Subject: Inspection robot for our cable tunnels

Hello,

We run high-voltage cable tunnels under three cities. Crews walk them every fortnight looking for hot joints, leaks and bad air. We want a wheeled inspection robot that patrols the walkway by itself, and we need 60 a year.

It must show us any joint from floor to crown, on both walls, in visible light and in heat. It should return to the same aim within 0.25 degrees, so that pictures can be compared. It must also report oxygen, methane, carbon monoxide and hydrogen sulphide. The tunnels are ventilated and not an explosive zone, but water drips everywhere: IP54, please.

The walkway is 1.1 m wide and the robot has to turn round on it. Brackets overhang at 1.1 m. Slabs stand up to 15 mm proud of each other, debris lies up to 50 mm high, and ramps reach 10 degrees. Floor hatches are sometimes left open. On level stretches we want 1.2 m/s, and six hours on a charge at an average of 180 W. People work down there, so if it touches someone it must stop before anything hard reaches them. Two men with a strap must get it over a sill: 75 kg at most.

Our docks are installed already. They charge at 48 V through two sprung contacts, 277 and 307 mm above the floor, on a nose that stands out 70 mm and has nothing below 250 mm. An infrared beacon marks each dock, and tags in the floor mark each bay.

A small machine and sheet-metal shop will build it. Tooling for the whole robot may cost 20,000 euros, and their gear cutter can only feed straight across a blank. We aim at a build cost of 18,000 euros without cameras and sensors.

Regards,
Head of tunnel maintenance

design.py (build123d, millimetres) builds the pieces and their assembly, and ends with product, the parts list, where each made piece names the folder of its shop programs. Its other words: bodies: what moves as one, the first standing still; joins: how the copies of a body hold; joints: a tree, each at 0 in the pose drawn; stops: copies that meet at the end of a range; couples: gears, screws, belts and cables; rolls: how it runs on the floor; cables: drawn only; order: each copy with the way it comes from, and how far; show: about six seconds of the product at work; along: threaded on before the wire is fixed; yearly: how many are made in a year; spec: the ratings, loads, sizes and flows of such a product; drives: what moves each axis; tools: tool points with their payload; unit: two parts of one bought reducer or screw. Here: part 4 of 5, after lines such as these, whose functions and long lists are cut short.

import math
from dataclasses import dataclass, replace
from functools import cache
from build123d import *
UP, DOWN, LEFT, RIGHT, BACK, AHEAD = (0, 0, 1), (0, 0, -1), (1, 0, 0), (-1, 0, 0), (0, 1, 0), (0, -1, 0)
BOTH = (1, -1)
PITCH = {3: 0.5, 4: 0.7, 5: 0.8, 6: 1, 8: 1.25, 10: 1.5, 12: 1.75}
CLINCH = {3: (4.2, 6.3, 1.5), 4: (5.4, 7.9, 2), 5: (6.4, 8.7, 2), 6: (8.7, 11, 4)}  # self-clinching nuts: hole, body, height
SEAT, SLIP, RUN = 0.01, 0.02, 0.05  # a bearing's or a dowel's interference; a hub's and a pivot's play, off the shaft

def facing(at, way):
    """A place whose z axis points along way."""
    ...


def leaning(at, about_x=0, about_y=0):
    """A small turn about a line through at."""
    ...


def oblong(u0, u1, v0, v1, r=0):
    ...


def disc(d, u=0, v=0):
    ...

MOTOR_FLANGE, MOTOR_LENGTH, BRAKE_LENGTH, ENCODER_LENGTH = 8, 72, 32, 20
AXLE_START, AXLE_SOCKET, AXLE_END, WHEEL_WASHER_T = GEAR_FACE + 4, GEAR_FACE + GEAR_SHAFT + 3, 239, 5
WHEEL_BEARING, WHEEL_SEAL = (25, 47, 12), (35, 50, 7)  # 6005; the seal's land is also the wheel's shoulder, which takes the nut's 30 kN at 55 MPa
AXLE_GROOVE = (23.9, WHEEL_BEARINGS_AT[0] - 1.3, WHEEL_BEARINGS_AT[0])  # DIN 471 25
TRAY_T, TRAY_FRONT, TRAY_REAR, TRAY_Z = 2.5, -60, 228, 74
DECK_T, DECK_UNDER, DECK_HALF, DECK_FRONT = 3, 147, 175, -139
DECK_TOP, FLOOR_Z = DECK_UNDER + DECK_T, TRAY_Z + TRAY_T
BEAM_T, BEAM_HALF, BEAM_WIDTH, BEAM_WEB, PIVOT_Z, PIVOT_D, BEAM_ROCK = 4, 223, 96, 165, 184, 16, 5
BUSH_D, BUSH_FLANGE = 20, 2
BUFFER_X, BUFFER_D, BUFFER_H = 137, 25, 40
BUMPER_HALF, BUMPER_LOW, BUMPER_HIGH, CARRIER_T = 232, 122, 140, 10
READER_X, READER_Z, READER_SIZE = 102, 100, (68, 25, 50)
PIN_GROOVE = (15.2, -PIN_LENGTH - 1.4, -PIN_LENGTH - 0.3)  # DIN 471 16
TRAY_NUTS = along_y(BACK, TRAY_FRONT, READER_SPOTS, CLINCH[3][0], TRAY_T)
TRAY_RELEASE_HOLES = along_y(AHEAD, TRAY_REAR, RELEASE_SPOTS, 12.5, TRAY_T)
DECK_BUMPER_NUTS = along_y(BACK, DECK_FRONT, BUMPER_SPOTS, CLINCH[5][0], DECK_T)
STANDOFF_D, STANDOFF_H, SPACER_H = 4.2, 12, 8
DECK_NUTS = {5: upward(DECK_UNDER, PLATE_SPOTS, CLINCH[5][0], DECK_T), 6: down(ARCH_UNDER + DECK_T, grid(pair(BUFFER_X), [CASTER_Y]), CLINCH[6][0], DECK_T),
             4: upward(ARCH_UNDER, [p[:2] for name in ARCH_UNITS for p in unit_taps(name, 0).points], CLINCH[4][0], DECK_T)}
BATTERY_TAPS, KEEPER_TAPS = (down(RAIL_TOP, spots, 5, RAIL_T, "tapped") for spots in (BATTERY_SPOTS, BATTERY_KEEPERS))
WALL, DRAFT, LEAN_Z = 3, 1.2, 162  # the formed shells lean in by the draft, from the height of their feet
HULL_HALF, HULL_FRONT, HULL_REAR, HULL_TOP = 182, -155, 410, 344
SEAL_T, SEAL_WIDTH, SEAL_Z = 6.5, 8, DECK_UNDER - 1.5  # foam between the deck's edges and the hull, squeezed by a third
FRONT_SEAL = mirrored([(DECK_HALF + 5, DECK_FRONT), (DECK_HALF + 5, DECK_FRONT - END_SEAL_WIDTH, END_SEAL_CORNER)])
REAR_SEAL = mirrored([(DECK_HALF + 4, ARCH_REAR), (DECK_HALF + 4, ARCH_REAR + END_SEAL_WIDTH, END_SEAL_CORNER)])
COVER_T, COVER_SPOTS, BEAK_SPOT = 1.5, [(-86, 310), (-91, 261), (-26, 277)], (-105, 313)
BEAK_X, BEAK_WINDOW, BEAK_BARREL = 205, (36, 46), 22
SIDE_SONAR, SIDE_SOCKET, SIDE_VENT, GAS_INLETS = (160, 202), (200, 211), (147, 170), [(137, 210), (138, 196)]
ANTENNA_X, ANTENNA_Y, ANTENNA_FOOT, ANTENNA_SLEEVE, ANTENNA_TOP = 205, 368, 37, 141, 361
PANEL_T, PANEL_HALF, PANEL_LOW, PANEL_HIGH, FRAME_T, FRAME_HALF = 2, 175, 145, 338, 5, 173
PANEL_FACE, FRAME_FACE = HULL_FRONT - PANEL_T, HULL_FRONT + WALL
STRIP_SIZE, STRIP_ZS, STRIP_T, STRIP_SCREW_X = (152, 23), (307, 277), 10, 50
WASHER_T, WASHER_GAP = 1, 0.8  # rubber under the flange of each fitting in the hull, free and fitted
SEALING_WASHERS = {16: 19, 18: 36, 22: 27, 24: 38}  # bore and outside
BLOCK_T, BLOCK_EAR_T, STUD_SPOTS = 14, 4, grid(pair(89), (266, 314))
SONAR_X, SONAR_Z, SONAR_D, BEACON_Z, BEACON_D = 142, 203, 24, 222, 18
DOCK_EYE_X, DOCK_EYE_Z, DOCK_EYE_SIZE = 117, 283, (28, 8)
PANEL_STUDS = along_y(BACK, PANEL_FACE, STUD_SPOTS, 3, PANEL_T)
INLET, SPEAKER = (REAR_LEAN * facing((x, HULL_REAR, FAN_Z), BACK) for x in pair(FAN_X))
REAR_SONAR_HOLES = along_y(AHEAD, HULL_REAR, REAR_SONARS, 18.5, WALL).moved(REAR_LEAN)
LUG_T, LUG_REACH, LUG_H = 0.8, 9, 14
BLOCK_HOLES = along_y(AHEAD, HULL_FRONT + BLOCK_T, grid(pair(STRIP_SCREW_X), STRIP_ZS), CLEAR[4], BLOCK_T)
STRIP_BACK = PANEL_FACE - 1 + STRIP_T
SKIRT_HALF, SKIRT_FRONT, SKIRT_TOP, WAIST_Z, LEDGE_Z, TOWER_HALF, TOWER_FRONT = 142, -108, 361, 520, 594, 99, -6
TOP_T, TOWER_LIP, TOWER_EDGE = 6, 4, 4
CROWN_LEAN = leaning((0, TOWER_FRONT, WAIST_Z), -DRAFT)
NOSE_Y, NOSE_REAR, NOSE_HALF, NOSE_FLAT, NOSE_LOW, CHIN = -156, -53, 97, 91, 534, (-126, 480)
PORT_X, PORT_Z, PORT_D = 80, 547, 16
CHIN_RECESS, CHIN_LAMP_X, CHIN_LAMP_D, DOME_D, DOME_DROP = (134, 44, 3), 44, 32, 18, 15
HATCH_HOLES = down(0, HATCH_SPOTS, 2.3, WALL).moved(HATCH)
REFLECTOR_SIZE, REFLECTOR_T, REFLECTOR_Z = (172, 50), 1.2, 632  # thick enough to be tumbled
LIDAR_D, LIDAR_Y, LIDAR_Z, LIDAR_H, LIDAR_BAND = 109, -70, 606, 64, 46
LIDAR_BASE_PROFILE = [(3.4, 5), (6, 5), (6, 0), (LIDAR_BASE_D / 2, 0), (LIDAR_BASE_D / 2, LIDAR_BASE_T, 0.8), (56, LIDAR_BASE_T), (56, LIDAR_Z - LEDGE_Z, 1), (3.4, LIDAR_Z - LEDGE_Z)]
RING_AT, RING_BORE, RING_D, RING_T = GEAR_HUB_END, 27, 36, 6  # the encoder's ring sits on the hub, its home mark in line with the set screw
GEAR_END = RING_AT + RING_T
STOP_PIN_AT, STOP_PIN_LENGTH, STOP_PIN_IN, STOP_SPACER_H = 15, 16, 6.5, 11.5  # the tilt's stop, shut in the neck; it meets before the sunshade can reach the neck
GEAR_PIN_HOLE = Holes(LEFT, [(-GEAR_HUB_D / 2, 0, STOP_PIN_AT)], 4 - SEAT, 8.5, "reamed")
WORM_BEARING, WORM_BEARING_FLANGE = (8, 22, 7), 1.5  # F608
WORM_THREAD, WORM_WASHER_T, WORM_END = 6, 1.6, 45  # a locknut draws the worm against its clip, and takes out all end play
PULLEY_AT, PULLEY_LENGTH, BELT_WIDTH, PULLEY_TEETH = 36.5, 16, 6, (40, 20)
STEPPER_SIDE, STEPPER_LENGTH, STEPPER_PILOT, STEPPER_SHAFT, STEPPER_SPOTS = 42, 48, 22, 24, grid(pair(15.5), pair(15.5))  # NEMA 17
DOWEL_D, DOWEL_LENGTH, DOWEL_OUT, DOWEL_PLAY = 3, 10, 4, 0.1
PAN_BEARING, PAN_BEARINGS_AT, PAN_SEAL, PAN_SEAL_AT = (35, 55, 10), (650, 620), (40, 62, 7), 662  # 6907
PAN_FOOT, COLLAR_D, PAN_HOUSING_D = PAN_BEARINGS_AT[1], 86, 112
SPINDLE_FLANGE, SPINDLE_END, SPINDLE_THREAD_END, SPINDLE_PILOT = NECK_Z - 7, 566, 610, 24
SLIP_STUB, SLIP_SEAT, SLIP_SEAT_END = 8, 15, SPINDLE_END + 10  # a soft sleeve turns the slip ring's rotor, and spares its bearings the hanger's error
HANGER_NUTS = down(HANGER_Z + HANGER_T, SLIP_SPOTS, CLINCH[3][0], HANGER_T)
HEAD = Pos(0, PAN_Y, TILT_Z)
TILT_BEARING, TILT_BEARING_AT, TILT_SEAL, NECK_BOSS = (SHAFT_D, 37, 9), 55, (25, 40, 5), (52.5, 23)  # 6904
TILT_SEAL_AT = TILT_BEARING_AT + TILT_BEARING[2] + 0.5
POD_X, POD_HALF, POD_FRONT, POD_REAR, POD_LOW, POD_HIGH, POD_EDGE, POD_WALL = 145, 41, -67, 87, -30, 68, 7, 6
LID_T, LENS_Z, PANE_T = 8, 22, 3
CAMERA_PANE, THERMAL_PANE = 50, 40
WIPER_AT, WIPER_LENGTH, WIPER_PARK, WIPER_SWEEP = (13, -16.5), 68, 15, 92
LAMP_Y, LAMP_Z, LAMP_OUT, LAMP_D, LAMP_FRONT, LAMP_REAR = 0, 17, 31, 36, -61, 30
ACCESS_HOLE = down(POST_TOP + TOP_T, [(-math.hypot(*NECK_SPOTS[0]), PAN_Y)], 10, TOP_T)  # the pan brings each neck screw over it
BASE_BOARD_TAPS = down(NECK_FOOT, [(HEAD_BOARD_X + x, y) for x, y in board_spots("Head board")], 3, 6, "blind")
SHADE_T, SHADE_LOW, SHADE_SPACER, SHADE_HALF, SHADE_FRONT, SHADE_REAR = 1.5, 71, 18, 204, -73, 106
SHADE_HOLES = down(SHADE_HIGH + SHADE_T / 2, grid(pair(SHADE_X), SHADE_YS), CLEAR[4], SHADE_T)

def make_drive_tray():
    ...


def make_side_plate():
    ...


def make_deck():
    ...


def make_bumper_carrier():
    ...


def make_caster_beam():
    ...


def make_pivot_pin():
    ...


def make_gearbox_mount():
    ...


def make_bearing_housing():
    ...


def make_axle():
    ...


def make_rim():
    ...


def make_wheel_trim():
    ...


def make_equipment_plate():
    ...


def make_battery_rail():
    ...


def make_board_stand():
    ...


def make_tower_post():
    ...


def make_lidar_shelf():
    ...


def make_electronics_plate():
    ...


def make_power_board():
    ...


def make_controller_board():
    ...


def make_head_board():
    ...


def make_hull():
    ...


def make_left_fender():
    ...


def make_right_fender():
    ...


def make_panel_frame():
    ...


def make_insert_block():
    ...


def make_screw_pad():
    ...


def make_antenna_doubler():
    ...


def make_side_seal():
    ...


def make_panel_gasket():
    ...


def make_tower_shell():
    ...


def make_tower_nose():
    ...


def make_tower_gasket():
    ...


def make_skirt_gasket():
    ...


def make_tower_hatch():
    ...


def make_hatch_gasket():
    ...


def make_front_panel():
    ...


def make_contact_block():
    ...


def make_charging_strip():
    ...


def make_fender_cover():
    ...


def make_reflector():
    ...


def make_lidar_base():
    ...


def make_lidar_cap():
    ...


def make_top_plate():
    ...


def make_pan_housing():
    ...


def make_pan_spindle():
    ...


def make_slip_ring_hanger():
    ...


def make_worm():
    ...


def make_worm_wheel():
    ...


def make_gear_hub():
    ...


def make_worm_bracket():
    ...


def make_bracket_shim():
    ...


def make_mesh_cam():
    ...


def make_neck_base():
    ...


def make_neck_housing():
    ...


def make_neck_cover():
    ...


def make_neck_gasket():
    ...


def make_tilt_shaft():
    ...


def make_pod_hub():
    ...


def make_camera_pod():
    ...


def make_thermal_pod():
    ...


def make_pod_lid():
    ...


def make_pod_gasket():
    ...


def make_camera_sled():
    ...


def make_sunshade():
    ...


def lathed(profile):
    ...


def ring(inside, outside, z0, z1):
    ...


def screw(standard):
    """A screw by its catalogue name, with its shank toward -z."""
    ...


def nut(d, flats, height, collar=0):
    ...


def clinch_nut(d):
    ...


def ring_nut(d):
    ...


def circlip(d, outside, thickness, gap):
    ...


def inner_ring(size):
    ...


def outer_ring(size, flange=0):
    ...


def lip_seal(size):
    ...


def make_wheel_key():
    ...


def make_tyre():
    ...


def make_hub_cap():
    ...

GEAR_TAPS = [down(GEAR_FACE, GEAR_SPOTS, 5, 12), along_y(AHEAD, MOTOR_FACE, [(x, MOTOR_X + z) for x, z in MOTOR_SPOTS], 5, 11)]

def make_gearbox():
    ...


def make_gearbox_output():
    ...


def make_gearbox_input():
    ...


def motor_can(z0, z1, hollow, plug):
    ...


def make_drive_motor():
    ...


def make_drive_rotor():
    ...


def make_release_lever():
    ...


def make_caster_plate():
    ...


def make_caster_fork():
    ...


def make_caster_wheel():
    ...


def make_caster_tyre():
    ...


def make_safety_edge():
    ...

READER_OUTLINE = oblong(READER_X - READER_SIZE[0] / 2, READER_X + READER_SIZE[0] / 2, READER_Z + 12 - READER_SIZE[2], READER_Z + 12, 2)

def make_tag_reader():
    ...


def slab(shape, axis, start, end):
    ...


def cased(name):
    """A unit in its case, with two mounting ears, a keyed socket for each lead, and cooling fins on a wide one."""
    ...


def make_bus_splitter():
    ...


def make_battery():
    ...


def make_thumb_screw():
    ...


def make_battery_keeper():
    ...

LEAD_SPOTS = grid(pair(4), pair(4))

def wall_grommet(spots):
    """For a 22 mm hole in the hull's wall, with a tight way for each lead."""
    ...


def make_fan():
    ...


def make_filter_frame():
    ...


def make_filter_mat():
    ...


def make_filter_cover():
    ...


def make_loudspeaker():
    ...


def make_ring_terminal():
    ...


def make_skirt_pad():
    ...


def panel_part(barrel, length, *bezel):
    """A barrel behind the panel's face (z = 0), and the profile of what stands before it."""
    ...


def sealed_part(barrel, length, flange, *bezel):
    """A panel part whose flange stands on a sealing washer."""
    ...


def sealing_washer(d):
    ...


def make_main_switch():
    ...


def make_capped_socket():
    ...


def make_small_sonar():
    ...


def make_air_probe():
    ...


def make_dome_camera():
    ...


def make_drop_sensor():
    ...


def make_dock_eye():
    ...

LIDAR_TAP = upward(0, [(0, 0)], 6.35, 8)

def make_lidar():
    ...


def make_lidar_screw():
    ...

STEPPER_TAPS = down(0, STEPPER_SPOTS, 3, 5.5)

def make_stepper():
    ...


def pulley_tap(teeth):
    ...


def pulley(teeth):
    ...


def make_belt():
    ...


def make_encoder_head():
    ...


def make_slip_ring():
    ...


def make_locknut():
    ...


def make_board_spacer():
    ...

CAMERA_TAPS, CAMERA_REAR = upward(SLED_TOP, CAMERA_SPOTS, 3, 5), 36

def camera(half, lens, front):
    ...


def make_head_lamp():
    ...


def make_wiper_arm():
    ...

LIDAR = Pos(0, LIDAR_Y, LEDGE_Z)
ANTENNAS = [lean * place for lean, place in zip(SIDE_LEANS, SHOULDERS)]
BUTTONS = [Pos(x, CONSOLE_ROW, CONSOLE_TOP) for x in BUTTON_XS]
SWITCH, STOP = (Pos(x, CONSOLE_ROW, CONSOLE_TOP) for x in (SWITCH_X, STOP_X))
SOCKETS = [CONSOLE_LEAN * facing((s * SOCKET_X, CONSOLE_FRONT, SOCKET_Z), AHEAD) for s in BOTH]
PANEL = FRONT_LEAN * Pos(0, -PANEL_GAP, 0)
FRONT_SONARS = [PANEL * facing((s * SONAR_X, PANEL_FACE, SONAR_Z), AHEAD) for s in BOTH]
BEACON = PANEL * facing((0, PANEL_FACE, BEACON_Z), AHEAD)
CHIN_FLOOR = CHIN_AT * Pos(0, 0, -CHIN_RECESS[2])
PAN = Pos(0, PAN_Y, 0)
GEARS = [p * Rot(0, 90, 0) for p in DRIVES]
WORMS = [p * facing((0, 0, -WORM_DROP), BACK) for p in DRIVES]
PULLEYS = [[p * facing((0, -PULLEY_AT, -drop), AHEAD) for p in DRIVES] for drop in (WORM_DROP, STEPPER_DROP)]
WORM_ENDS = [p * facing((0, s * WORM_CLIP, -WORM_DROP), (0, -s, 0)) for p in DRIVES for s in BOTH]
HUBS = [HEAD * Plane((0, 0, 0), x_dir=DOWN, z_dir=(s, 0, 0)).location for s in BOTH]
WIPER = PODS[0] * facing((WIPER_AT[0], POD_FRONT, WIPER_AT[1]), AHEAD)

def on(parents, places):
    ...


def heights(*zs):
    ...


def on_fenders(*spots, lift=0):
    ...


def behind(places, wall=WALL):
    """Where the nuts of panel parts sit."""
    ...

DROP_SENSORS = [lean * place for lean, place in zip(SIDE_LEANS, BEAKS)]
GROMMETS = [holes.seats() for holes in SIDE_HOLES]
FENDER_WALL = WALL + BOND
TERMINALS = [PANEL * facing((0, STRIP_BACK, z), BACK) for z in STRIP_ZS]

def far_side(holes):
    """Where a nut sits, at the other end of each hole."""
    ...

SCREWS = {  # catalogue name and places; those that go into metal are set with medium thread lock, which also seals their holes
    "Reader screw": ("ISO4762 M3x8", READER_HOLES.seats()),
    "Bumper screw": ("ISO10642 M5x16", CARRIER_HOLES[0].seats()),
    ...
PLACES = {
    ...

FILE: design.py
    "Screw pad": [*behind(on_fenders(*COVER_SPOTS, BEAK_SPOT), FENDER_WALL), *far_side(HATCH_HOLES)],
    "Antenna doubler": behind(ANTENNAS, FENDER_WALL),
    "Side seal": [leaning((s * DECK_HALF, 0, DECK_TOP), 0, -s * DRAFT) * facing((x, 0, 0), LEFT) for s, x in zip(BOTH, (DECK_HALF, -DECK_HALF - SEAL_T))],
    "Wall grommet": [place for side in GROMMETS for place in side[::2]],
    "Four-way grommet": [side[1] for side in GROMMETS],
    "Battery keeper": KEEPER_TAPS.seats(),
    **{f"Clinch nut M{d}": DECK_NUTS[d].seats() for d in (4, 6)},
    "Clinch nut M5": [*DECK_NUTS[5].seats(), *far_side(DECK_BUMPER_NUTS)],
    "Clinch nut M3": [*on([PAN], HANGER_NUTS.seats()), *far_side(TRAY_NUTS)],
    "Strip washer": [*on([PANEL], BLOCK_HOLES.seats()), *on(TERMINALS, heights(LUG_T))],
    "Access plug": ACCESS_HOLE.seats(),
    "Drop sensor": DROP_SENSORS,
    "Side sonar": on_fenders(SIDE_SONAR),
    "Air probe": on_fenders(SIDE_SOCKET),
    "Vent plug": on_fenders(SIDE_VENT),
    "Console button": BUTTONS,
    "Main switch": [SWITCH],
    "Stop button": [STOP],
    "Capped socket": SOCKETS,
    "Sealing washer 16": BUTTONS,
    "Sealing washer 18": [BEACON],
    "Sealing washer 22": [SWITCH, STOP, *SOCKETS],
    "Sealing washer 24": FRONT_SONARS,
    "Ring nut M12": [*behind(on_fenders(SIDE_SOCKET), FENDER_WALL), *far_side(TRAY_RELEASE_HOLES)],
    "Ring nut M16": [*behind(ANTENNAS, FENDER_WALL + FRAME_T), *behind(BUTTONS)],
    "Ring nut M18": [*behind(on_fenders(SIDE_SONAR), FENDER_WALL), *behind([BEACON], PANEL_T), *far_side(REAR_SONAR_HOLES)],
    "Ring nut M22": [*behind([SWITCH, STOP, *SOCKETS]), *behind(DROP_SENSORS, FENDER_WALL)],
    "Ring nut M24": behind(FRONT_SONARS, PANEL_T),
    "Fan": behind([INLET]),
    "Panel stud": [PANEL * facing(p, BACK) for p in PANEL_STUDS.points],
    "Block nut": [PANEL * facing((x, HULL_FRONT + BLOCK_EAR_T, z), BACK) for x, z in STUD_SPOTS],
    "Charging strip": [PANEL * facing((0, STRIP_BACK, z), AHEAD) for z in STRIP_ZS],
    "Dock eye": [PANEL * facing((s * DOCK_EYE_X, PANEL_FACE, DOCK_EYE_Z), AHEAD) for s in BOTH],
    "Microphone": [facing((s * PORT_X, NOSE_Y, PORT_Z), AHEAD) for s in BOTH],
    "Chin lamp": [CHIN_FLOOR * Pos(s * CHIN_LAMP_X, 0, 0) for s in BOTH],
    "Dome camera": [CHIN_FLOOR * Pos(0, -DOME_DROP, 0)],
    "Reflector": [CROWN_LEAN * facing((0, TOWER_FRONT, REFLECTOR_Z), AHEAD)],
    "Lidar base": [LIDAR],
    "Lidar screw": [LIDAR * Pos(0, 0, LIDAR_BASE_PROFILE[0][1]) * Rot(180, 0, 0)],
    "Lidar cap": [Pos(0, LIDAR_Y, LIDAR_Z + LIDAR_H)],
    "Pan seal": [PAN * Pos(0, 0, PAN_SEAL_AT)],

    "Pan locknut": [PAN * Pos(0, 0, PAN_FOOT) * Rot(180, 0, 0)],
    "Worm": WORMS,
    "Worm clip": on(WORM_ENDS[1::2], heights(-0.9)),
    "Worm pulley": PULLEYS[0],
    "Motor pulley": PULLEYS[1],
    "Belt": PULLEYS[0],
    "Board spacer": on([HEAD], BASE_BOARD_TAPS.seats()),
    "Tilt shaft": HUBS[:1],
    "Tilt seal": on(HUBS, heights(TILT_SEAL_AT)),
    "Pod hub": HUBS,
    "Stop pin": on(GEARS[1:], GEAR_PIN_HOLE.seats(-STOP_PIN_IN)),
    **dict.fromkeys(["Wiper arm", "Wiper blade"], [WIPER * Rot(0, 0, -WIPER_PARK)]),
    "Shade spacer": on([HEAD], SHADE_HOLES.seats(-SHADE_T - SHADE_SPACER)),
}


def copies(name, piece):
    return [place * piece for place in PLACES[name]]


def screws(name):
    return copies(name, screw(SCREWS[name][0]))


if __name__ == "__main__":
    assembly = Compound(children=[
        *copies("Drive tray", make_drive_tray()),  # Drive tray
        *copies("Side plate", make_side_plate()),  # Side plate
        *copies("Deck", make_deck()),  # Deck
        *copies("Bumper carrier", make_bumper_carrier()),  # Bumper carrier
        *copies("Safety edge", make_safety_edge()),  # Safety edge
        *copies("Tag reader", make_tag_reader()),  # Tag reader
        *copies("Tag reader face", slab(READER_OUTLINE, "y", TRAY_FRONT - READER_SIZE[1], TRAY_FRONT - READER_SIZE[1] + 2)),  # Tag reader face
        *copies("Gearbox mount", make_gearbox_mount()),  # Gearbox mount
        *copies("Gearbox", make_gearbox()),  # Gearbox
        *copies("Gearbox output", make_gearbox_output()),  # Gearbox output
        *copies("Gearbox input", make_gearbox_input()),  # Gearbox input
        *copies("Drive motor", make_drive_motor()),  # Drive motor
        *copies("Drive rotor", make_drive_rotor()),  # Drive rotor
        *copies("Drive brake", motor_can(-MOTOR_LENGTH - BRAKE_LENGTH, -MOTOR_LENGTH, 12.4, 12)),  # Drive brake
        *copies("Drive encoder", motor_can(-MOTOR_LENGTH - BRAKE_LENGTH - ENCODER_LENGTH, -MOTOR_LENGTH - BRAKE_LENGTH, 8.4, 12)),  # Drive encoder
        *copies("Release lever", make_release_lever()),  # Release lever
        *copies("Release knob", panel_part(12, 14, (9, 0), (9, 5, 0.5), (4, 5), (4, 10), (13, 12), (13, 22, 2))),  # Release knob
        *copies("Bearing housing", make_bearing_housing()),  # Bearing housing
        *copies("Axle", make_axle()),  # Axle
        *copies("Wheel key", make_wheel_key()),  # Wheel key
        *copies("Wheel bearing inner", inner_ring(WHEEL_BEARING)),  # Wheel bearing inner
        *copies("Wheel bearing outer", outer_ring(WHEEL_BEARING)),  # Wheel bearing outer
        *copies("Axle seal", lip_seal(WHEEL_SEAL)),  # Axle seal
        *copies("Axle circlip", circlip(AXLE_GROOVE[0], 29.5, 1.2, 3)),  # Axle circlip
        *copies("Rim", make_rim()),  # Rim
        *copies("Tyre", make_tyre()),  # Tyre
        *copies("Wheel trim", make_wheel_trim()),  # Wheel trim
        *copies("Trim insert", ring(4, 5, -8, 0)),  # Trim insert
        *copies("Wheel washer", ring(13, 35, 0, WHEEL_WASHER_T)),  # Wheel washer
        *copies("Cable bush", lathed([(2, -DECK_T - CARRIER_T), (4, -DECK_T - CARRIER_T, 0.5), (4, 0), (6, 0), (6, 1.5, 0.5), (2, 1.5)])),  # Cable bush
        *copies("Grommet", lathed([(2, -TRAY_T - 1.5), (5, -TRAY_T - 1.5), (6, -TRAY_T), (5, -TRAY_T), (5, 0), (7, 0), (7, 1.5, 0.5), (2, 1.5)])),  # Grommet
        *copies("Wheel nut", nut(12, 18, 10.8, 3.6)),  # Wheel nut
        *copies("Hub cap", make_hub_cap()),  # Hub cap
        *copies("Caster beam", make_caster_beam()),  # Caster beam
        *copies("Pivot pin", make_pivot_pin()),  # Pivot pin
        *copies("Pivot bush", lathed([(PIVOT_D / 2, -8), (BUSH_D / 2, -8, 0.4), (BUSH_D / 2, 0), (13, 0), (13, BUSH_FLANGE), (PIVOT_D / 2, BUSH_FLANGE, 0.4)])),  # Pivot bush
        *copies("Pivot circlip", circlip(PIN_GROOVE[0], 20, 1, 3)),  # Pivot circlip
        *copies("Beam buffer", lathed([(0, -BUFFER_H), (BUFFER_D / 2, -BUFFER_H), (BUFFER_D / 2, 0), (3, 0), (3, 10, 0.5), (0, 10)])),  # Beam buffer
        *copies("Clinch nut M3", clinch_nut(3)),  # Clinch nut M3
        *copies("Clinch nut M4", clinch_nut(4)),  # Clinch nut M4
        *copies("Clinch nut M5", clinch_nut(5)),  # Clinch nut M5
        *copies("Clinch nut M6", clinch_nut(6)),  # Clinch nut M6
        *copies("Side seal", make_side_seal()),  # Side seal
        *copies("Front seal", slab(FRONT_SEAL, "z", BUMPER_HIGH, PANEL_LOW - 0.5)),  # Front seal
        *copies("Rear seal", slab(REAR_SEAL, "z", 198, 210)),  # Rear seal
        *copies("Caster plate", make_caster_plate()),  # Caster plate
        *copies("Caster fork", make_caster_fork()),  # Caster fork
        *copies("Caster wheel", make_caster_wheel()),  # Caster wheel
        *copies("Caster tyre", make_caster_tyre()),  # Caster tyre
        *copies("Caster nut", nut(8, 13, 6.8, 2.4)),  # Caster nut
        *copies("Equipment plate", make_equipment_plate()),  # Equipment plate
        *copies("Tower post", make_tower_post()),  # Tower post
        *copies("Lidar shelf", make_lidar_shelf()),  # Lidar shelf
        *copies("Electronics plate", make_electronics_plate()),  # Electronics plate
        *copies("Battery", make_battery()),  # Battery
        *copies("Battery keeper", make_battery_keeper()),  # Battery keeper
        *copies("Battery rail", make_battery_rail()),  # Battery rail
        *copies("Battery screw", make_thumb_screw()),  # Battery screw
        *copies("Board stand", make_board_stand()),  # Board stand
        *copies("Power board", make_power_board()),  # Power board
        *copies("Controller board", make_controller_board()),  # Controller board
        *copies("Standoff", ring(3, STANDOFF_D, 0, STANDOFF_H)),  # Standoff
        *copies("Servo drive", cased("Servo drive")),  # Servo drive
        *copies("Converter 24 V", cased("Converter 24 V")),  # Converter 24 V
        *copies("Converter 12 V", cased("Converter 12 V")),  # Converter 12 V
        *copies("Contactor", cased("Contactor")),  # Contactor
        *copies("Safety relay", cased("Safety relay")),  # Safety relay
        *copies("Computer", cased("Computer")),  # Computer
        *copies("Ethernet switch", cased("Ethernet switch")),  # Ethernet switch
        *copies("Fuse box", cased("Fuse box")),  # Fuse box
        *copies("Bus splitter", make_bus_splitter()),  # Bus splitter
        *copies("Radio", cased("Radio")),  # Radio
        *copies("Gas module", cased("Gas module")),  # Gas module
        *copies("Hull", make_hull()),  # Hull
        *copies("Left fender", make_left_fender()),  # Left fender
        *copies("Right fender", make_right_fender()),  # Right fender
        *copies("Panel frame", make_panel_frame()),  # Panel frame
        *copies("Insert block", make_insert_block()),  # Insert block
        *copies("Screw pad", make_screw_pad()),  # Screw pad
        *copies("Antenna doubler", make_antenna_doubler()),  # Antenna doubler
        *copies("Panel gasket", make_panel_gasket()),  # Panel gasket
        *copies("Wall grommet", wall_grommet([(0, 0)])),  # Wall grommet
        *copies("Four-way grommet", wall_grommet(LEAD_SPOTS)),  # Four-way grommet
        *copies("Filter frame", make_filter_frame()),  # Filter frame
        *copies("Filter mat", make_filter_mat()),  # Filter mat
        *copies("Filter cover", make_filter_cover()),  # Filter cover
        *copies("Outlet nut", nut(4, 7, 3.2)),  # Outlet nut
        *copies("Loudspeaker", make_loudspeaker()),  # Loudspeaker
        *copies("Hull insert", ring(5, 6, -8, 0)),  # Hull insert
        *copies("Panel insert", ring(3, 4, -5, 0)),  # Panel insert
        *copies("Fender cover", make_fender_cover()),  # Fender cover
        *copies("Drop sensor", make_drop_sensor()),  # Drop sensor
        *copies("Side sonar", make_small_sonar()),  # Side sonar
        *copies("Rear sonar", make_small_sonar()),  # Rear sonar
        *copies("Gas port", lathed([(0, -13), (1.3, -13), (1.3, -8), (2.5, -8, 0.4), (2.5, 0), (4, 0), (4, 2.5, 0.6), (0, 2.5)])),  # Gas port
        *copies("Gas port nut", nut(5, 8, 2.5)),  # Gas port nut
        *copies("Air probe", make_air_probe()),  # Air probe
        *copies("Vent plug", panel_part(8, 8, (6, 0), (6, 3, 1))),  # Vent plug
        *copies("Antenna mount", panel_part(16, 16, (15, 0), (15, 5, 1), (11, 5), (11, 27), (15, 27, 1), (15, ANTENNA_FOOT, 1), (8, ANTENNA_FOOT), (8, ANTENNA_FOOT + 10))),  # Antenna mount
        *copies("Antenna sleeve", lathed([(8, ANTENNA_FOOT), (10.5, ANTENNA_FOOT), (10.5, ANTENNA_SLEEVE - 18), (9.8, ANTENNA_SLEEVE - 18), (9.8, ANTENNA_SLEEVE), (0, ANTENNA_SLEEVE), (0, ANTENNA_FOOT + 12), (8, ANTENNA_FOOT + 12)])),  # Antenna sleeve
        *copies("Antenna", lathed([(0, ANTENNA_SLEEVE), (9, ANTENNA_SLEEVE), (9, ANTENNA_TOP - 18), (10.5, ANTENNA_TOP - 18), (10.5, ANTENNA_TOP, 1), (0, ANTENNA_TOP)])),  # Antenna
        *copies("Console button", sealed_part(16, 24, 19, (9.5, 2.5, 0.6), (6, 2.5), (6, 3))),  # Console button
        *copies("Main switch", make_main_switch()),  # Main switch
        *copies("Stop button", sealed_part(22, 40, 30, (15, 10, 1), (9, 10), (9, 18), (20, 20), (20, 30, 4))),  # Stop button
        *copies("Capped socket", make_capped_socket()),  # Capped socket
        *copies("Sealing washer 16", sealing_washer(16)),  # Sealing washer 16
        *copies("Sealing washer 18", sealing_washer(18)),  # Sealing washer 18
        *copies("Sealing washer 22", sealing_washer(22)),  # Sealing washer 22
        *copies("Sealing washer 24", sealing_washer(24)),  # Sealing washer 24
        *copies("Ring nut M12", ring_nut(12)),  # Ring nut M12
        *copies("Ring nut M18", ring_nut(18)),  # Ring nut M18
        *copies("Ring nut M24", ring_nut(24)),  # Ring nut M24
        *copies("Ring nut M16", ring_nut(16)),  # Ring nut M16
        *copies("Ring nut M22", ring_nut(22)),  # Ring nut M22
        *copies("Fan", make_fan()),  # Fan
        *copies("Front panel", make_front_panel()),  # Front panel
        *copies("Contact block", make_contact_block()),  # Contact block
        *copies("Charging strip", make_charging_strip()),  # Charging strip
        *copies("Panel stud", lathed([(0, 0), (1.5, 0), (1.5, 10, 0.3), (0, 10)])),  # Panel stud
        *copies("Strip washer", ring(4.3, 9, 0, 0.5)),  # Strip washer
        *copies("Ring terminal", make_ring_terminal()),  # Ring terminal
        *copies("Block nut", nut(3, 5.5, 2.4)),  # Block nut
        *copies("Front sonar", panel_part(SONAR_D, 24, (SONAR_D / 2, 3))),  # Front sonar
        *copies("Sonar bezel", lathed([(SONAR_D / 2, WASHER_GAP), (19, WASHER_GAP), (19, 4, 2), (SONAR_D / 2, 4)])),  # Sonar bezel
        *copies("Beacon sensor", panel_part(BEACON_D, 22, (BEACON_D / 2, 10, 1))),  # Beacon sensor
        *copies("Beacon hood", lathed([(BEACON_D / 2, WASHER_GAP), (18, WASHER_GAP), (13, 9), (BEACON_D / 2, 9)])),  # Beacon hood
        *copies("Dock eye", make_dock_eye()),  # Dock eye
        *copies("Tower shell", make_tower_shell()),  # Tower shell
        *copies("Tower nose", make_tower_nose()),  # Tower nose
        *copies("Tower gasket", make_tower_gasket()),  # Tower gasket
        *copies("Skirt gasket", make_skirt_gasket()),  # Skirt gasket
        *copies("Skirt pad", make_skirt_pad()),  # Skirt pad
        *copies("Tower hatch", make_tower_hatch()),  # Tower hatch
        *copies("Hatch gasket", make_hatch_gasket()),  # Hatch gasket
        *copies("Microphone", panel_part(PORT_D - 4, 14, (9.5, 0), (9.5, 2, 0.8), (3.5, 2), (3.5, 0.5))),  # Microphone
        *copies("Chin lamp", panel_part(CHIN_LAMP_D, 16, (19, 0), (19, 3, 1), (16, 3), (16, 2))),  # Chin lamp
        *copies("Dome camera", make_dome_camera()),  # Dome camera
        *copies("Reflector", make_reflector()),  # Reflector
        *copies("Lidar base", make_lidar_base()),  # Lidar base
        *copies("Lidar", make_lidar()),  # Lidar
        *copies("Lidar window", ring(LIDAR_D - 6, LIDAR_D, 1, LIDAR_BAND)),  # Lidar window
        *copies("Lidar screw", make_lidar_screw()),  # Lidar screw
        *copies("Lidar cap", make_lidar_cap()),  # Lidar cap
        *copies("Top plate", make_top_plate()),  # Top plate
        *copies("Pan housing", make_pan_housing()),  # Pan housing
        *copies("Pan spindle", make_pan_spindle()),  # Pan spindle
        *copies("Access plug", lathed([(0, -TOP_T), (4.5, -TOP_T), (5.2, 1 - TOP_T), (5.2, 0), (6.5, 0), (6.5, 1, 0.6), (0, 1)])),  # Access plug
        *copies("Pan bearing inner", inner_ring(PAN_BEARING)),  # Pan bearing inner
        *copies("Pan bearing outer", outer_ring(PAN_BEARING)),  # Pan bearing outer
        *copies("Pan seal", lip_seal(PAN_SEAL)),  # Pan seal
        *copies("Pan locknut", make_locknut()),  # Pan locknut
        *copies("Slip ring hanger", make_slip_ring_hanger()),  # Slip ring hanger
        *copies("Slip ring", make_slip_ring()),  # Slip ring
        *copies("Slip ring rotor", lathed([(0, -19.8), (SLIP_STUB / 2, -19.8), (SLIP_STUB / 2, 20, 0.5), (0, 20)])),  # Slip ring rotor
        *copies("Slip ring sleeve", ring(SLIP_STUB - 0.3, SLIP_SEAT + 0.3, SPINDLE_END, SLIP_SEAT_END)),  # Slip ring sleeve
        *copies("Worm bracket", make_worm_bracket()),  # Worm bracket
        *copies("Worm", make_worm()),  # Worm
        *copies("Worm wheel", make_worm_wheel()),  # Worm wheel
        *copies("Gear hub", make_gear_hub()),  # Gear hub
        *copies("Worm bearing inner", inner_ring(WORM_BEARING)),  # Worm bearing inner
        *copies("Worm bearing outer", outer_ring(WORM_BEARING, WORM_BEARING_FLANGE)),  # Worm bearing outer
        *copies("Worm clip", circlip(7, 14, 0.9, 5.8)),  # Worm clip
        *copies("Worm washer", ring(6.4, 12, 0, WORM_WASHER_T)),  # Worm washer
        *copies("Worm nut", nut(WORM_THREAD, 10, 5.2, 1.8)),  # Worm nut
        *copies("Mesh cam", make_mesh_cam()),  # Mesh cam
        *copies("Bracket shim", make_bracket_shim()),  # Bracket shim
        *copies("Dowel", lathed([(0, 0), (DOWEL_D / 2, 0, 0.3), (DOWEL_D / 2, DOWEL_LENGTH, 0.3), (0, DOWEL_LENGTH)])),  # Dowel
        *copies("Stop spacer", ring(4.3, 8, 0, STOP_SPACER_H)),  # Stop spacer
        *copies("Stepper", make_stepper()),  # Stepper
        *copies("Stepper shaft", lathed([(0, -41.8), (2.5, -41.8), (2.5, STEPPER_SHAFT, 0.4), (0, STEPPER_SHAFT)])),  # Stepper shaft
        *copies("Worm pulley", pulley(PULLEY_TEETH[0])),  # Worm pulley
        *copies("Motor pulley", pulley(PULLEY_TEETH[1])),  # Motor pulley
        *copies("Belt", make_belt()),  # Belt
        *copies("Encoder ring", ring(RING_BORE, RING_D, RING_AT, GEAR_END)),  # Encoder ring
        *copies("Encoder head", make_encoder_head()),  # Encoder head
        *copies("Neck base", make_neck_base()),  # Neck base
        *copies("Neck housing", make_neck_housing()),  # Neck housing
        *copies("Neck cover", make_neck_cover()),  # Neck cover
        *copies("Neck gasket", make_neck_gasket()),  # Neck gasket
        *copies("Head board", make_head_board()),  # Head board
        *copies("Board spacer", make_board_spacer()),  # Board spacer
        *copies("Tilt shaft", make_tilt_shaft()),  # Tilt shaft
        *copies("Tilt bearing inner", inner_ring(TILT_BEARING)),  # Tilt bearing inner
        *copies("Tilt bearing outer", outer_ring(TILT_BEARING)),  # Tilt bearing outer
        *copies("Tilt seal", lip_seal(TILT_SEAL)),  # Tilt seal
        *copies("Pod hub", make_pod_hub()),  # Pod hub
        *copies("Stop pin", lathed([(0, 0), (2 + SEAT / 2, 0, 0.4), (2 + SEAT / 2, STOP_PIN_LENGTH, 0.4), (0, STOP_PIN_LENGTH)])),  # Stop pin
        *copies("Camera pod", make_camera_pod()),  # Camera pod
        *copies("Thermal pod", make_thermal_pod()),  # Thermal pod
        *copies("Pod lid", make_pod_lid()),  # Pod lid
        *copies("Pod gasket", make_pod_gasket()),  # Pod gasket
        *copies("Camera sled", make_camera_sled()),  # Camera sled
        *copies("Zoom camera", camera(25, 42, -48)),  # Zoom camera
        *copies("Thermal camera", camera(22, 34, -28)),  # Thermal camera
        *copies("Camera window", slab(disc(CAMERA_PANE, 0, LENS_Z), "y", POD_FRONT, POD_FRONT + PANE_T)),  # Camera window
        *copies("Thermal window", slab(disc(THERMAL_PANE, 0, LENS_Z), "y", POD_FRONT, POD_FRONT + PANE_T)),  # Thermal window
        *copies("Head lamp", make_head_lamp()),  # Head lamp
        *copies("Head lamp lens", slab(disc(LAMP_D - 6, LAMP_OUT, 0), "y", LAMP_FRONT + 0.5, LAMP_FRONT + 3)),  # Head lamp lens
        *copies("Wiper motor", lathed([(0, -42), (6.5, -42), (6.5, -POD_WALL), (4, -POD_WALL), (4, 1), (1.6, 1), (1.6, -20), (0, -20)])),  # Wiper motor
        *copies("Wiper shaft", lathed([(0, -19.8), (1.5, -19.8), (1.5, 8), (0, 8)])),  # Wiper shaft
        *copies("Wiper blade", slab(oblong(1 - WIPER_LENGTH, -16, -0.6, 0.6), "z", -0.4, 3)),  # Wiper blade
        *copies("Wiper arm", make_wiper_arm()),  # Wiper arm
        *copies("Sunshade", make_sunshade()),  # Sunshade
        *copies("Shade spacer", ring(4.3, 12, 0, SHADE_SPACER)),  # Shade spacer
        *screws("Reader screw"),  # Reader screw
        *screws("Bumper screw"),  # Bumper screw
        *screws("Gearbox screw"),  # Gearbox screw
        *screws("Motor screw"),  # Motor screw
        *screws("Mount screw"),  # Mount screw
        *screws("Housing screw"),  # Housing screw
        *screws("Trim screw"),  # Trim screw
        *screws("Caster bolt"),  # Caster bolt
        *screws("Post screw"),  # Post screw
        *screws("Plate screw"),  # Plate screw
        *screws("Rail screw"),  # Rail screw
        *screws("Stand screw"),  # Stand screw
        *screws("Shelf screw"),  # Shelf screw
        *screws("Rack screw"),  # Rack screw
        *screws("Hull screw"),  # Hull screw
        *screws("Cover screw"),  # Cover screw
        *screws("Beak screw"),  # Beak screw
        *screws("Fan screw"),  # Fan screw
        *screws("Speaker screw"),  # Speaker screw
        *screws("Outlet screw"),  # Outlet screw
        *screws("Hatch screw"),  # Hatch screw
        *screws("Terminal screw"),  # Terminal screw
        *screws("Cam screw"),  # Cam screw
        *screws("Neck cover screw"),  # Neck cover screw
        *screws("Strip screw"),  # Strip screw
        *screws("Panel screw"),  # Panel screw
        *screws("Skirt screw"),  # Skirt screw
        *screws("Lidar base screw"),  # Lidar base screw
        *screws("Top plate screw"),  # Top plate screw
        *screws("Pan housing screw"),  # Pan housing screw
        *screws("Pan bracket screw"),  # Pan bracket screw
        *screws("Hanger screw"),  # Hanger screw
        *screws("Slip ring screw"),  # Slip ring screw
        *screws("Stepper screw"),  # Stepper screw
        *screws("Pulley set screw"),  # Pulley set screw
        *screws("Encoder screw"),  # Encoder screw
        *screws("Gear set screw"),  # Gear set screw
        *screws("Worm wheel screw"),  # Worm wheel screw
        *screws("Hub set screw"),  # Hub set screw
        *screws("Spindle screw"),  # Spindle screw
        *screws("Tilt bracket screw"),  # Tilt bracket screw
        *screws("Neck screw"),  # Neck screw
        *screws("Stop screw"),  # Stop screw
        *screws("Hub screw"),  # Hub screw
        *screws("Sled screw"),  # Sled screw
        *screws("Camera screw"),  # Camera screw
        *screws("Lid screw"),  # Lid screw
        *screws("Shade screw"),  # Shade screw
        *screws("Servo drive screw"),  # Servo drive screw
        *screws("Converter 24 V screw"),  # Converter 24 V screw
        *screws("Converter 12 V screw"),  # Converter 12 V screw
        *screws("Contactor screw"),  # Contactor screw
        *screws("Safety relay screw"),  # Safety relay screw
        *screws("Computer screw"),  # Computer screw
        *screws("Ethernet switch screw"),  # Ethernet switch screw
        *screws("Fuse box screw"),  # Fuse box screw
        *screws("Radio screw"),  # Radio screw
        *screws("Gas module screw"),  # Gas module screw
        *screws("Power board screw"),  # Power board screw
        *screws("Controller board screw"),  # Controller board screw
        *screws("Head board screw"),  # Head board screw
    ])


# ================================================================ the product

def every(*names):
    return [f"{name}-{k + 1}" for name in names for k in range(len(PLACES[name]))]


def share(n, *names):
    """The copies of the first (0) or second (1) of two like units."""
    return [copy for name in names for half in [len(PLACES[name]) // 2] for copy in every(name)[n * half:(n + 1) * half]]


def made(name, material, finish):
    return {name: {"folder": name.lower().replace(" ", "_"), "material": material, "finish": finish}}


def bought(name, what, finish=None, grams=None, **more):
    return {name: {"bought": what, **({"finish": finish} if finish else {}), **({"grams": grams} if grams else {}), **more}}


def unit(what, *parts):
    """The parts of one bought unit: (name, finish, grams) and what else is known of each."""
    return {name: {"bought": what, "finish": finish, "grams": grams, **(more[0] if more else {})} for name, finish, grams, *more in parts}


def thread(male, d, pitch, start, end):
    return {"male": male, "d": d, "pitch": pitch, "from": start if isinstance(start, tuple) else (0, 0, start), "to": end if isinstance(end, tuple) else (0, 0, end)}


def tapped(*groups, pitch=None):
    return [thread(False, h.d, pitch or PITCH[h.d], p, tuple(Vector(p) + Vector(h.way) * h.depth)) for h in groups for p in h.points]


WHITE, BLACK, DARK = "#eceef2 paint", "black paint", "black plastic"
S235, S355, AL, SHEET_AL, CAST_AL, STAINLESS = "mild steel S235", "structural steel S355", "aluminium 6061-T6", "aluminium 5052-H32", "aluminium A356", "stainless steel 303"
SERVO = "brushless servo motor 48 V 200 W 0.64 N m 3000 rpm, 60 mm, with 0.4 N m spring-applied brake, hand release and 2500-line encoder"
GEARBOX = "right-angle planetary gearbox 60 mm, two stages, 25:1, 40 N m, input with clamp hub"
CASTER = "swivel caster 125 x 36, sealed double ball race, plate 100 x 84, 150 kg, fork ending 10 mm below the axle"

PIECES = {
    **made("Drive tray", S235, BLACK), **made("Side plate", S235, BLACK), **made("Deck", S355, BLACK), **made("Bumper carrier", S355, BLACK), **made("Caster beam", S235, BLACK),
    **made("Pivot pin", STAINLESS, "stainless steel"), **made("Gearbox mount", AL, BLACK), **made("Bearing housing", AL, BLACK),
    **made("Axle", "alloy steel 42CrMo4", "blackened steel"), **made("Rim", AL, BLACK), **made("Wheel trim", "PA12", WHITE),
    **made("Equipment plate", SHEET_AL, "aluminium"), **made("Tower post", AL, "aluminium"), **made("Lidar shelf", SHEET_AL, "aluminium"), **made("Electronics plate", SHEET_AL, "aluminium"),
    **made("Power board", "FR4", "green plastic"), **made("Controller board", "FR4", "green plastic"), **made("Head board", "FR4", "green plastic"),
    **made("Hull", "ABS", WHITE), **made("Left fender", "ABS", WHITE), **made("Right fender", "ABS", WHITE), **made("Panel frame", "ABS", "white plastic"), **made("Insert block", "ABS", "white plastic"),
    **made("Screw pad", "ABS", "white plastic"), **made("Antenna doubler", "ABS", "white plastic"), **made("Side seal", "foam", "black rubber"), **made("Panel gasket", "foam", "black rubber"),
    **made("Tower shell", "ABS", WHITE), **made("Tower nose", "PA12", WHITE), **made("Tower gasket", "foam", "black rubber"),
    **made("Front panel", SHEET_AL, WHITE), **made("Contact block", "PA12", "#d9dbe0 plastic"), **made("Charging strip", "copper", "#7d746c nickel"),
    **made("Fender cover", SHEET_AL, "#2f86cf paint"), **made("Reflector", "stainless steel 304", "chrome"), **made("Lidar base", AL, WHITE), **made("Lidar cap", "PA12", WHITE),
    **made("Top plate", AL, WHITE), **made("Pan housing", AL, "#4a4c52 paint"), **made("Pan spindle", STAINLESS, "stainless steel"),
    **made("Slip ring hanger", "galvanised steel DX51D", "zinc steel"), **made("Worm bracket", AL, "aluminium"), **made("Worm", "alloy steel 42CrMo4", "steel"),
    **made("Gear hub", STAINLESS, "stainless steel"), **made("Neck base", AL, WHITE), **made("Neck housing", CAST_AL, WHITE), **made("Tilt shaft", STAINLESS, "stainless steel"),
    **made("Pod hub", AL, WHITE), **made("Camera pod", CAST_AL, WHITE), **made("Thermal pod", CAST_AL, WHITE), **made("Pod lid", AL, WHITE),
    **made("Pod gasket", "rubber EPDM", "black rubber"), **made("Camera sled", SHEET_AL, "aluminium"), **made("Sunshade", SHEET_AL, WHITE),
    **made("Battery rail", AL, "aluminium"), **made("Board stand", SHEET_AL, "aluminium"), **made("Tower hatch", SHEET_AL, WHITE), **made("Hatch gasket", "foam", "black rubber"),
    **made("Skirt gasket", "foam", "white rubber"), **made("Neck cover", SHEET_AL, WHITE), **made("Neck gasket", "foam", "black rubber"),
    **made("Bracket shim", "stainless steel 304", "stainless steel"), **made("Mesh cam", "stainless steel 304", "stainless steel"),
    **{name: {"bought": standard, "finish": "stainless steel"} for name, (standard, _) in SCREWS.items()},
    **bought("Trim insert", "INSERT M4x8"), **bought("Hull insert", "INSERT M5x8"), **bought("Panel insert", "INSERT M3x5"),
    **bought("Wheel washer", "heavy washer DIN 6340 13 x 35 x 5", "blackened steel", 32, material="steel C45"),
    **bought("Grommet", "grommet 4 x 10 x 2.5", "black rubber", 0.6, material="rubber EPDM"), **bought("Cable bush", "cable bush 4 x 8 x 13", "black rubber", 0.5, material="rubber EPDM"),
    **bought("Wheel nut", "ISO7040 M12"), **bought("Caster nut", "ISO7040 M8"), **bought("Block nut", "ISO4032 M3"),
    **bought("Worm nut", "ISO7040 M6"), **bought("Worm washer", "ISO7089 M6"), **bought("Outlet nut", "ISO4032 M4"), **bought("Gas port nut", "ISO4035 M5"), **bought("Dowel", "ISO2338 3x10"),
    **bought("Battery screw", "knurled thumb screw DIN 464 M5 x 12", "stainless steel", 15, threads=[thread(True, 5, 0.8, 0, -12)]),
    **bought("Stop spacer", f"spacer 4.3 x 8 x {STOP_SPACER_H}", "stainless steel", 3, material=STAINLESS),
    **bought("Ring terminal", "ring terminal M4 for 2.5 mm2, bent 90 degrees", "tin", 1.5, material="copper"),
    **bought("Skirt pad", "self-adhesive rubber pad 22 x 11 x 2.6", "black rubber", 0.7, material="rubber EPDM"),
    **bought("Slip ring sleeve", "silicone tube 8 x 15, cut to 10", "white rubber", 1.5, material="silicone"),
    **bought("Release knob", "pull knob M12 with rest position and wire rod", "red plastic", 30, threads=[thread(True, 12, 1, 0, -14)]),
    **bought("Standoff", "STANDOFF M3x12"), **bought("Panel stud", "STUD M3x10", WHITE), **bought("Strip washer", "DIN137 M4"), **bought("Worm clip", "DIN6799 7"),
    **{f"Clinch nut M{d}": {"bought": f"CLINCH M{d}"} for d in CLINCH},
    **bought("Stop pin", "hardened dowel pin ISO 8734 4 m6 x 16", "steel", 2, material="bearing steel 100Cr6"),
    **bought("Battery keeper", "shoulder screw DIN 923 M5 x 6", "stainless steel", 5, threads=[thread(True, 5, 0.8, 0, -7)]),
    **bought("Front seal", "self-adhesive lip seal 15 x 4.5, cut to length", "black rubber", 12, material="rubber EPDM"),
    **bought("Rear seal", "self-adhesive hollow seal 15 x 12, cut to length", "black rubber", 25, material="rubber EPDM"),
    **bought("Wall grommet", "sealing grommet 22 mm for one 3 mm lead", "black rubber", 3, material="rubber EPDM"),
    **bought("Four-way grommet", "sealing grommet 22 mm for four 3 mm leads", "black rubber", 3, material="rubber EPDM"),
    **bought("Filter frame", "filter frame for an 80 mm fan", "white plastic", 11, material="ABS"), **bought("Filter cover", "snap-on filter cover for an 80 mm fan", "white plastic", 12, material="PP"),
    **bought("Filter mat", "water-repellent filter mat for an 80 mm fan", "grey plastic", 3, material="foam"),
    **bought("Access plug", "blanking plug for a 10 mm hole", "white rubber", 0.6, material="silicone"),
    **bought("Wheel bearing inner", "BEARING 6005"), **bought("Wheel bearing outer", "BEARING 6005"),
    **unit("ball bearing 6907-2RS, 35 x 55 x 10", ("Pan bearing inner", "steel", 30), ("Pan bearing outer", "steel", 44)),
    **unit("ball bearing 6904-2RS, 20 x 37 x 9", ("Tilt bearing inner", "steel", 14), ("Tilt bearing outer", "steel", 23)),
    **unit("flanged ball bearing F608-2Z, 8 x 22 x 7", ("Worm bearing inner", "steel", 4), ("Worm bearing outer", "steel", 9)),
    **bought("Axle seal", "lip seal 35 x 50 x 7", "black rubber", 12, material="rubber NBR"), **bought("Pan seal", "lip seal 40 x 62 x 7", "black rubber", 18, material="rubber NBR"),
    **bought("Tilt seal", "lip seal 25 x 40 x 5", "black rubber", 7, material="rubber NBR"),
    **bought("Axle circlip", "circlip DIN 471 25 x 1.2", "blackened steel", 1.9, material="spring steel", flexible=True),
    **bought("Pivot circlip", "circlip DIN 471 16 x 1", "stainless steel", 0.7, material="stainless spring steel 301", flexible=True),
    **bought("Wheel key", "parallel key DIN 6885 A 6 x 6 x 22", "steel", 5.8, material="steel C45"),
    **unit(GEARBOX, ("Gearbox", "aluminium", 1360, {"threads": tapped(*GEAR_TAPS)}), ("Gearbox output", "steel", 140), ("Gearbox input", "steel", 200)),
    **unit(SERVO, ("Drive motor", BLACK, 700), ("Drive rotor", "steel", 300), ("Drive brake", "dark grey paint", 300), ("Release lever", "zinc steel", 5), ("Drive encoder", DARK, 80)),
    **bought("Tyre", "solid tyre 8.5 x 2 inch (216 x 52)", "black rubber", 780, material="rubber NR"),
    **bought("Hub cap", "push-on cap for an M12 nut", "#d5d8de plastic", 8, material="HDPE"),
    **bought("Pivot bush", "flanged bush 16 x 20 x 10", "bronze", 11, material="sintered bronze"),
    **bought("Beam buffer", "rubber buffer 25 x 40 with M6 stud", "black rubber", 30, material="rubber NR", threads=[thread(True, 6, 1, 0, 10)]),
    **unit(CASTER, ("Caster plate", BLACK, 330), ("Caster fork", BLACK, 400), ("Caster wheel", "#8d9096 plastic", 170), ("Caster tyre", "#4a4c52 rubber", 170, {"material": "TPU"})),
    **bought("Safety edge", "self-adhesive pressure-sensitive safety edge 464 x 55 x 18, hollow, switching within 3 mm, 30 mm overtravel, 24 V, two channels", "black rubber", 270, material="rubber EPDM"),
    **unit("floor tag reader 12 V 1 W, RS-485", ("Tag reader", DARK, 110), ("Tag reader face", "#c9c88f plastic", 8)),
    **bought("Battery", "lithium battery pack 48 V 30 Ah with protection, thermistor and 30 A fuse", "#2b3a55 paint", 11000),
    **bought("Servo drive", "servo drive 48 V 15 A peak, CAN, with separate logic supply, quick-stop input, reversing signal and brake output", "dark grey paint", 380),
    **bought("Converter 24 V", "DC-DC converter 48 V to 24 V 150 W", "aluminium", 220), **bought("Converter 12 V", "DC-DC converter 48 V to 12 V 100 W", "aluminium", 220),
    **bought("Contactor", "DC contactor 48 V 50 A, coil 24 V with diode", DARK, 190), **bought("Safety relay", "programmable two-channel safety relay 24 V 6 A with monitored reset, muting, and instant and 0.6 s delayed contacts", "yellow plastic", 170),
    **bought("Computer", "fanless computer 12 V 35 W with gyro", "dark grey paint", 1100), **bought("Ethernet switch", "8-port Ethernet switch 12 V 3 W", "dark grey paint", 220),
    **bought("Radio", "Wi-Fi radio 12 V 6 W, two antenna ports", "dark grey paint", 180), **bought("Gas module", "gas sensor module O2, CH4, CO, H2S, 12 V 2 W, with pump", "grey plastic", 320),
    **bought("Fan", "fan 80 x 25, 12 V 3 W", DARK, 90),
    **bought("Loudspeaker", "waterproof loudspeaker 60 mm with amplifier, 12 V 5 W", DARK, 110),
    **bought("Fuse box", "five-way blade fuse box 12 V with minus bus", DARK, 70), **bought("Bus splitter", "five-way RS-485 and 12 V splitter, self-adhesive", "grey plastic", 25),
    **bought("Gas port", "bulkhead gas port M5 with barb and water-repellent PTFE filter", "dark grey plastic", 2, threads=[thread(True, 5, 0.8, 0, -8)]),
    **bought("Drop sensor", "laser distance sensor 12 V 0.5 W", "#d9742b plastic", 35, threads=[thread(True, BEAK_BARREL, 1, 0, -22)]),
    **{name: part for where in ("Side", "Rear")
       for name, part in bought(f"{where} sonar", "ultrasonic sensor 18 mm, 12 V 0.2 W", "#a9adb5 plastic", 14, threads=[thread(True, 18, 1, 0, -22)]).items()},
    **bought("Air probe", "temperature and humidity sensor 12 mm, 12 V 0.1 W", "dark grey plastic", 9, threads=[thread(True, 12, 1, 0, -24)]), **bought("Vent plug", "pressure vent plug 8 mm", DARK, 1),
    **unit("ultrasonic sensor 24 mm, 12 V 0.2 W", ("Front sonar", "#9a9da6 plastic", 20, {"threads": [thread(True, SONAR_D, 1, 0, -24)]}), ("Sonar bezel", "white plastic", 3)),
    **unit("infrared dock beacon sensor 12 V 0.3 W", ("Beacon sensor", "#1c2fb0 plastic", 12, {"threads": [thread(True, BEACON_D, 1, 0, -22)]}), ("Beacon hood", "white plastic", 4)),
    **bought("Dock eye", "infrared dock receiver 12 V 0.1 W", "#8b909a plastic", 6), **bought("Microphone", "sealed microphone 12 mm, 12 V 0.1 W", "dark grey plastic", 5),
    **bought("Chin lamp", "LED lamp 32 mm, 12 V 3 W", "#c9ccd4 plastic", 30), **bought("Dome camera", "dome camera 12 V 2 W, Ethernet", DARK, 45),
    **bought("Antenna mount", "N bulkhead antenna mount, 16 mm hole", "stainless steel", 110, threads=[thread(True, 16, 1, 0, -16), thread(True, 16, 1.058, ANTENNA_FOOT, ANTENNA_FOOT + 10)]),
    **unit("glass-fibre rod antenna 2.4 and 5 GHz, N plug", ("Antenna sleeve", "stainless steel", 70, {"threads": [thread(False, 16, 1.058, ANTENNA_FOOT, ANTENNA_FOOT + 12)]}), ("Antenna", "#3c3f46 plastic", 60)),
    **bought("Console button", "push button 16 mm, 24 V 2 A", "stainless steel", 16, threads=[thread(True, 16, 1, 0, -24)]),
    **bought("Main switch", "rotary main switch 22 mm, 60 V 32 A", DARK, 50, threads=[thread(True, 22, 1, 0, -40)]),
    **bought("Stop button", "latching emergency stop button 22 mm, two contacts, 24 V 3 A", "red plastic", 55, threads=[thread(True, 22, 1, 0, -40)]),
    **bought("Capped socket", "sealed service socket 22 mm with cap", "black rubber", 25, threads=[thread(True, 22, 1, 0, -22)]),

    **{name: part for d, outside in SEALING_WASHERS.items()
       for name, part in bought(f"Sealing washer {d}", f"flat sealing washer {d} x {outside} x {WASHER_T}", "white rubber", 0.5, material="silicone").items()},
    **bought("Ring nut M16", "knurled ring M16 x 1", "brass", 5, threads=[thread(False, 16, 1, 0, 4)]),
    **{name: part for d in (12, 18, 22, 24) for name, part in bought(f"Ring nut M{d}", f"knurled ring M{d} x 1", DARK, 2, threads=[thread(False, d, 1, 0, 4)]).items()},
    **unit("16-beam lidar 109 mm, 12 V 12 W, Ethernet", ("Lidar", "#33353a paint", 800, {"threads": tapped(LIDAR_TAP, pitch=1.27)}), ("Lidar window", "#0d1838 plastic", 40)),
    **bought("Lidar screw", "low-head socket screw 1/4-20 x 1/2", "stainless steel", 5, threads=[thread(True, 6.35, 1.27, 0, -12.7)]),
    **bought("Pan locknut", "bearing locknut KM7, M35 x 1.5", "steel", 53, threads=[thread(False, 35, 1.5, 0, 8)]),
    **unit("capsule slip ring 22 mm, 6 ways 3 A and two Ethernet channels", ("Slip ring", DARK, 28), ("Slip ring rotor", "brass", 10)),
    **unit("stepper motor NEMA 17 x 48, 24 V 1.2 A 0.45 N m", ("Stepper", BLACK, 350, {"threads": tapped(STEPPER_TAPS)}), ("Stepper shaft", "steel", 11)),
    **bought("Worm pulley", "GT2 pulley 40 teeth, bore 8", "aluminium", 15, threads=tapped(pulley_tap(40))), **bought("Motor pulley", "GT2 pulley 20 teeth, bore 5", "aluminium", 6, threads=tapped(pulley_tap(20))),
    **bought("Belt", "toothed belt GT2 150 x 6", "black rubber", 1.5, material="rubber CR"),
    **bought("Worm wheel", "throated worm wheel, module 1, 50 teeth, right hand, for a 16 mm worm, hubless, 10 wide, bore 26 H7, four holes on 32", "bronze", 125, material="phosphor bronze"),
    **bought("Encoder ring", "magnetic encoder ring 27 x 36 x 6 with home mark", "dark grey plastic", 20), **bought("Encoder head", "magnetic encoder read head 5 V with home switch", DARK, 6),
    **bought("Board spacer", "hexagon spacer M3 x 8, male and female", "brass", 1.3, threads=[thread(True, 3, 0.5, 0, -5), thread(False, 3, 0.5, SPACER_H, SPACER_H - 5.5)]),
    **bought("Zoom camera", "30 x zoom camera block 12 V 5 W, Ethernet", DARK, 300, threads=tapped(CAMERA_TAPS)),
    **bought("Thermal camera", "thermal camera 640 x 512, 12 V 3 W, Ethernet", DARK, 190, threads=tapped(CAMERA_TAPS)),
    **bought("Camera window", "coated glass window 50 x 3", "#101216 glass", 15, material="glass"), **bought("Thermal window", "germanium window 40 x 3", "#16171a glass", 20, material="glass"),
    **unit("LED spot lamp 36 mm, 12 V 5 W, on a hollow M12 stud", ("Head lamp", WHITE, 130, {"threads": [thread(True, 12, 1.75, (0, 0, 0), (-9, 0, 0))]}), ("Head lamp lens", "#55585f glass", 4)),
    **unit("sealed wiper servo 13 mm, 5 V 0.3 N m, with potentiometer", ("Wiper motor", "steel", 22, {"threads": [thread(True, 8, 1.25, -POD_WALL, 1)]}), ("Wiper shaft", "stainless steel", 2)),
    **unit("wiper arm with blade, 68 mm, splined hub", ("Wiper arm", DARK, 4), ("Wiper blade", "black rubber", 0.3, {"material": "rubber EPDM"})),
    **bought("Shade spacer", "spacer 4.3 x 12 x 18", "dark grey paint", 4, material="aluminium 6061-T6"),
}

NAMES, AXES = ("left", "right"), ("pan", "tilt")
BODIES = {
    "chassis": ["Deck-1"],
    **{f"{side} wheel": share(n, "Gearbox output", "Wheel key", "Axle", "Wheel bearing inner", "Axle circlip", "Rim", "Tyre", "Wheel trim", "Trim insert",
                              "Trim screw", "Wheel washer", "Wheel nut", "Hub cap") for n, side in enumerate(NAMES)},
    **{f"{side} rotor": share(n, "Drive rotor", "Gearbox input") for n, side in enumerate(NAMES)},
    "beam": every("Caster beam", "Pivot bush", "Caster plate", "Caster bolt", "Caster nut"),
    **{f"{side} fork": share(n, "Caster fork") for n, side in enumerate(NAMES)},
    **{f"{side} caster wheel": share(n, "Caster wheel", "Caster tyre") for n, side in enumerate(NAMES)},
    "neck": [*every("Pan spindle", "Pan bearing inner", "Pan locknut", "Slip ring rotor", "Neck base", "Spindle screw", "Tilt bracket screw", "Board spacer", "Head board", "Head board screw",
                    "Neck housing", "Neck screw", "Stop screw", "Stop spacer", "Tilt bearing outer", "Tilt seal", "Slip ring sleeve", "Bracket shim", "Dowel", "Neck cover", "Neck gasket",
                    "Neck cover screw"), *share(0, "Worm wheel", "Gear hub", "Worm wheel screw", "Gear set screw", "Encoder ring"),
             *share(1, "Worm bracket", "Worm bearing outer", "Stepper", "Stepper screw", "Belt", "Encoder head", "Encoder screw")],
    **{f"{axis} worm": [*share(n, "Worm", "Worm bearing inner", "Worm clip", "Worm washer", "Worm nut", "Worm pulley"), f"Pulley set screw-{2 * n + 1}"] for n, axis in enumerate(AXES)},
    **{f"{axis} rotor": [*share(n, "Stepper shaft", "Motor pulley"), f"Pulley set screw-{2 * n + 2}"] for n, axis in enumerate(AXES)},
    "pods": [*every("Tilt shaft", "Tilt bearing inner", "Pod hub", "Hub set screw", "Hub screw", "Stop pin", "Camera pod", "Thermal pod", "Pod lid", "Pod gasket", "Lid screw", "Camera sled",
                    "Sled screw", "Camera screw", "Zoom camera", "Thermal camera", "Camera window", "Thermal window", "Head lamp", "Head lamp lens", "Wiper motor", "Sunshade", "Shade spacer",
                    "Shade screw"), *share(1, "Worm wheel", "Gear hub", "Worm wheel screw", "Gear set screw", "Encoder ring")],
    "wiper": every("Wiper shaft", "Wiper arm", "Wiper blade"),
}


def way(place, local=UP):
    return tuple(round(v, 6) for v in (place * Pos(*local)).position - place.position)
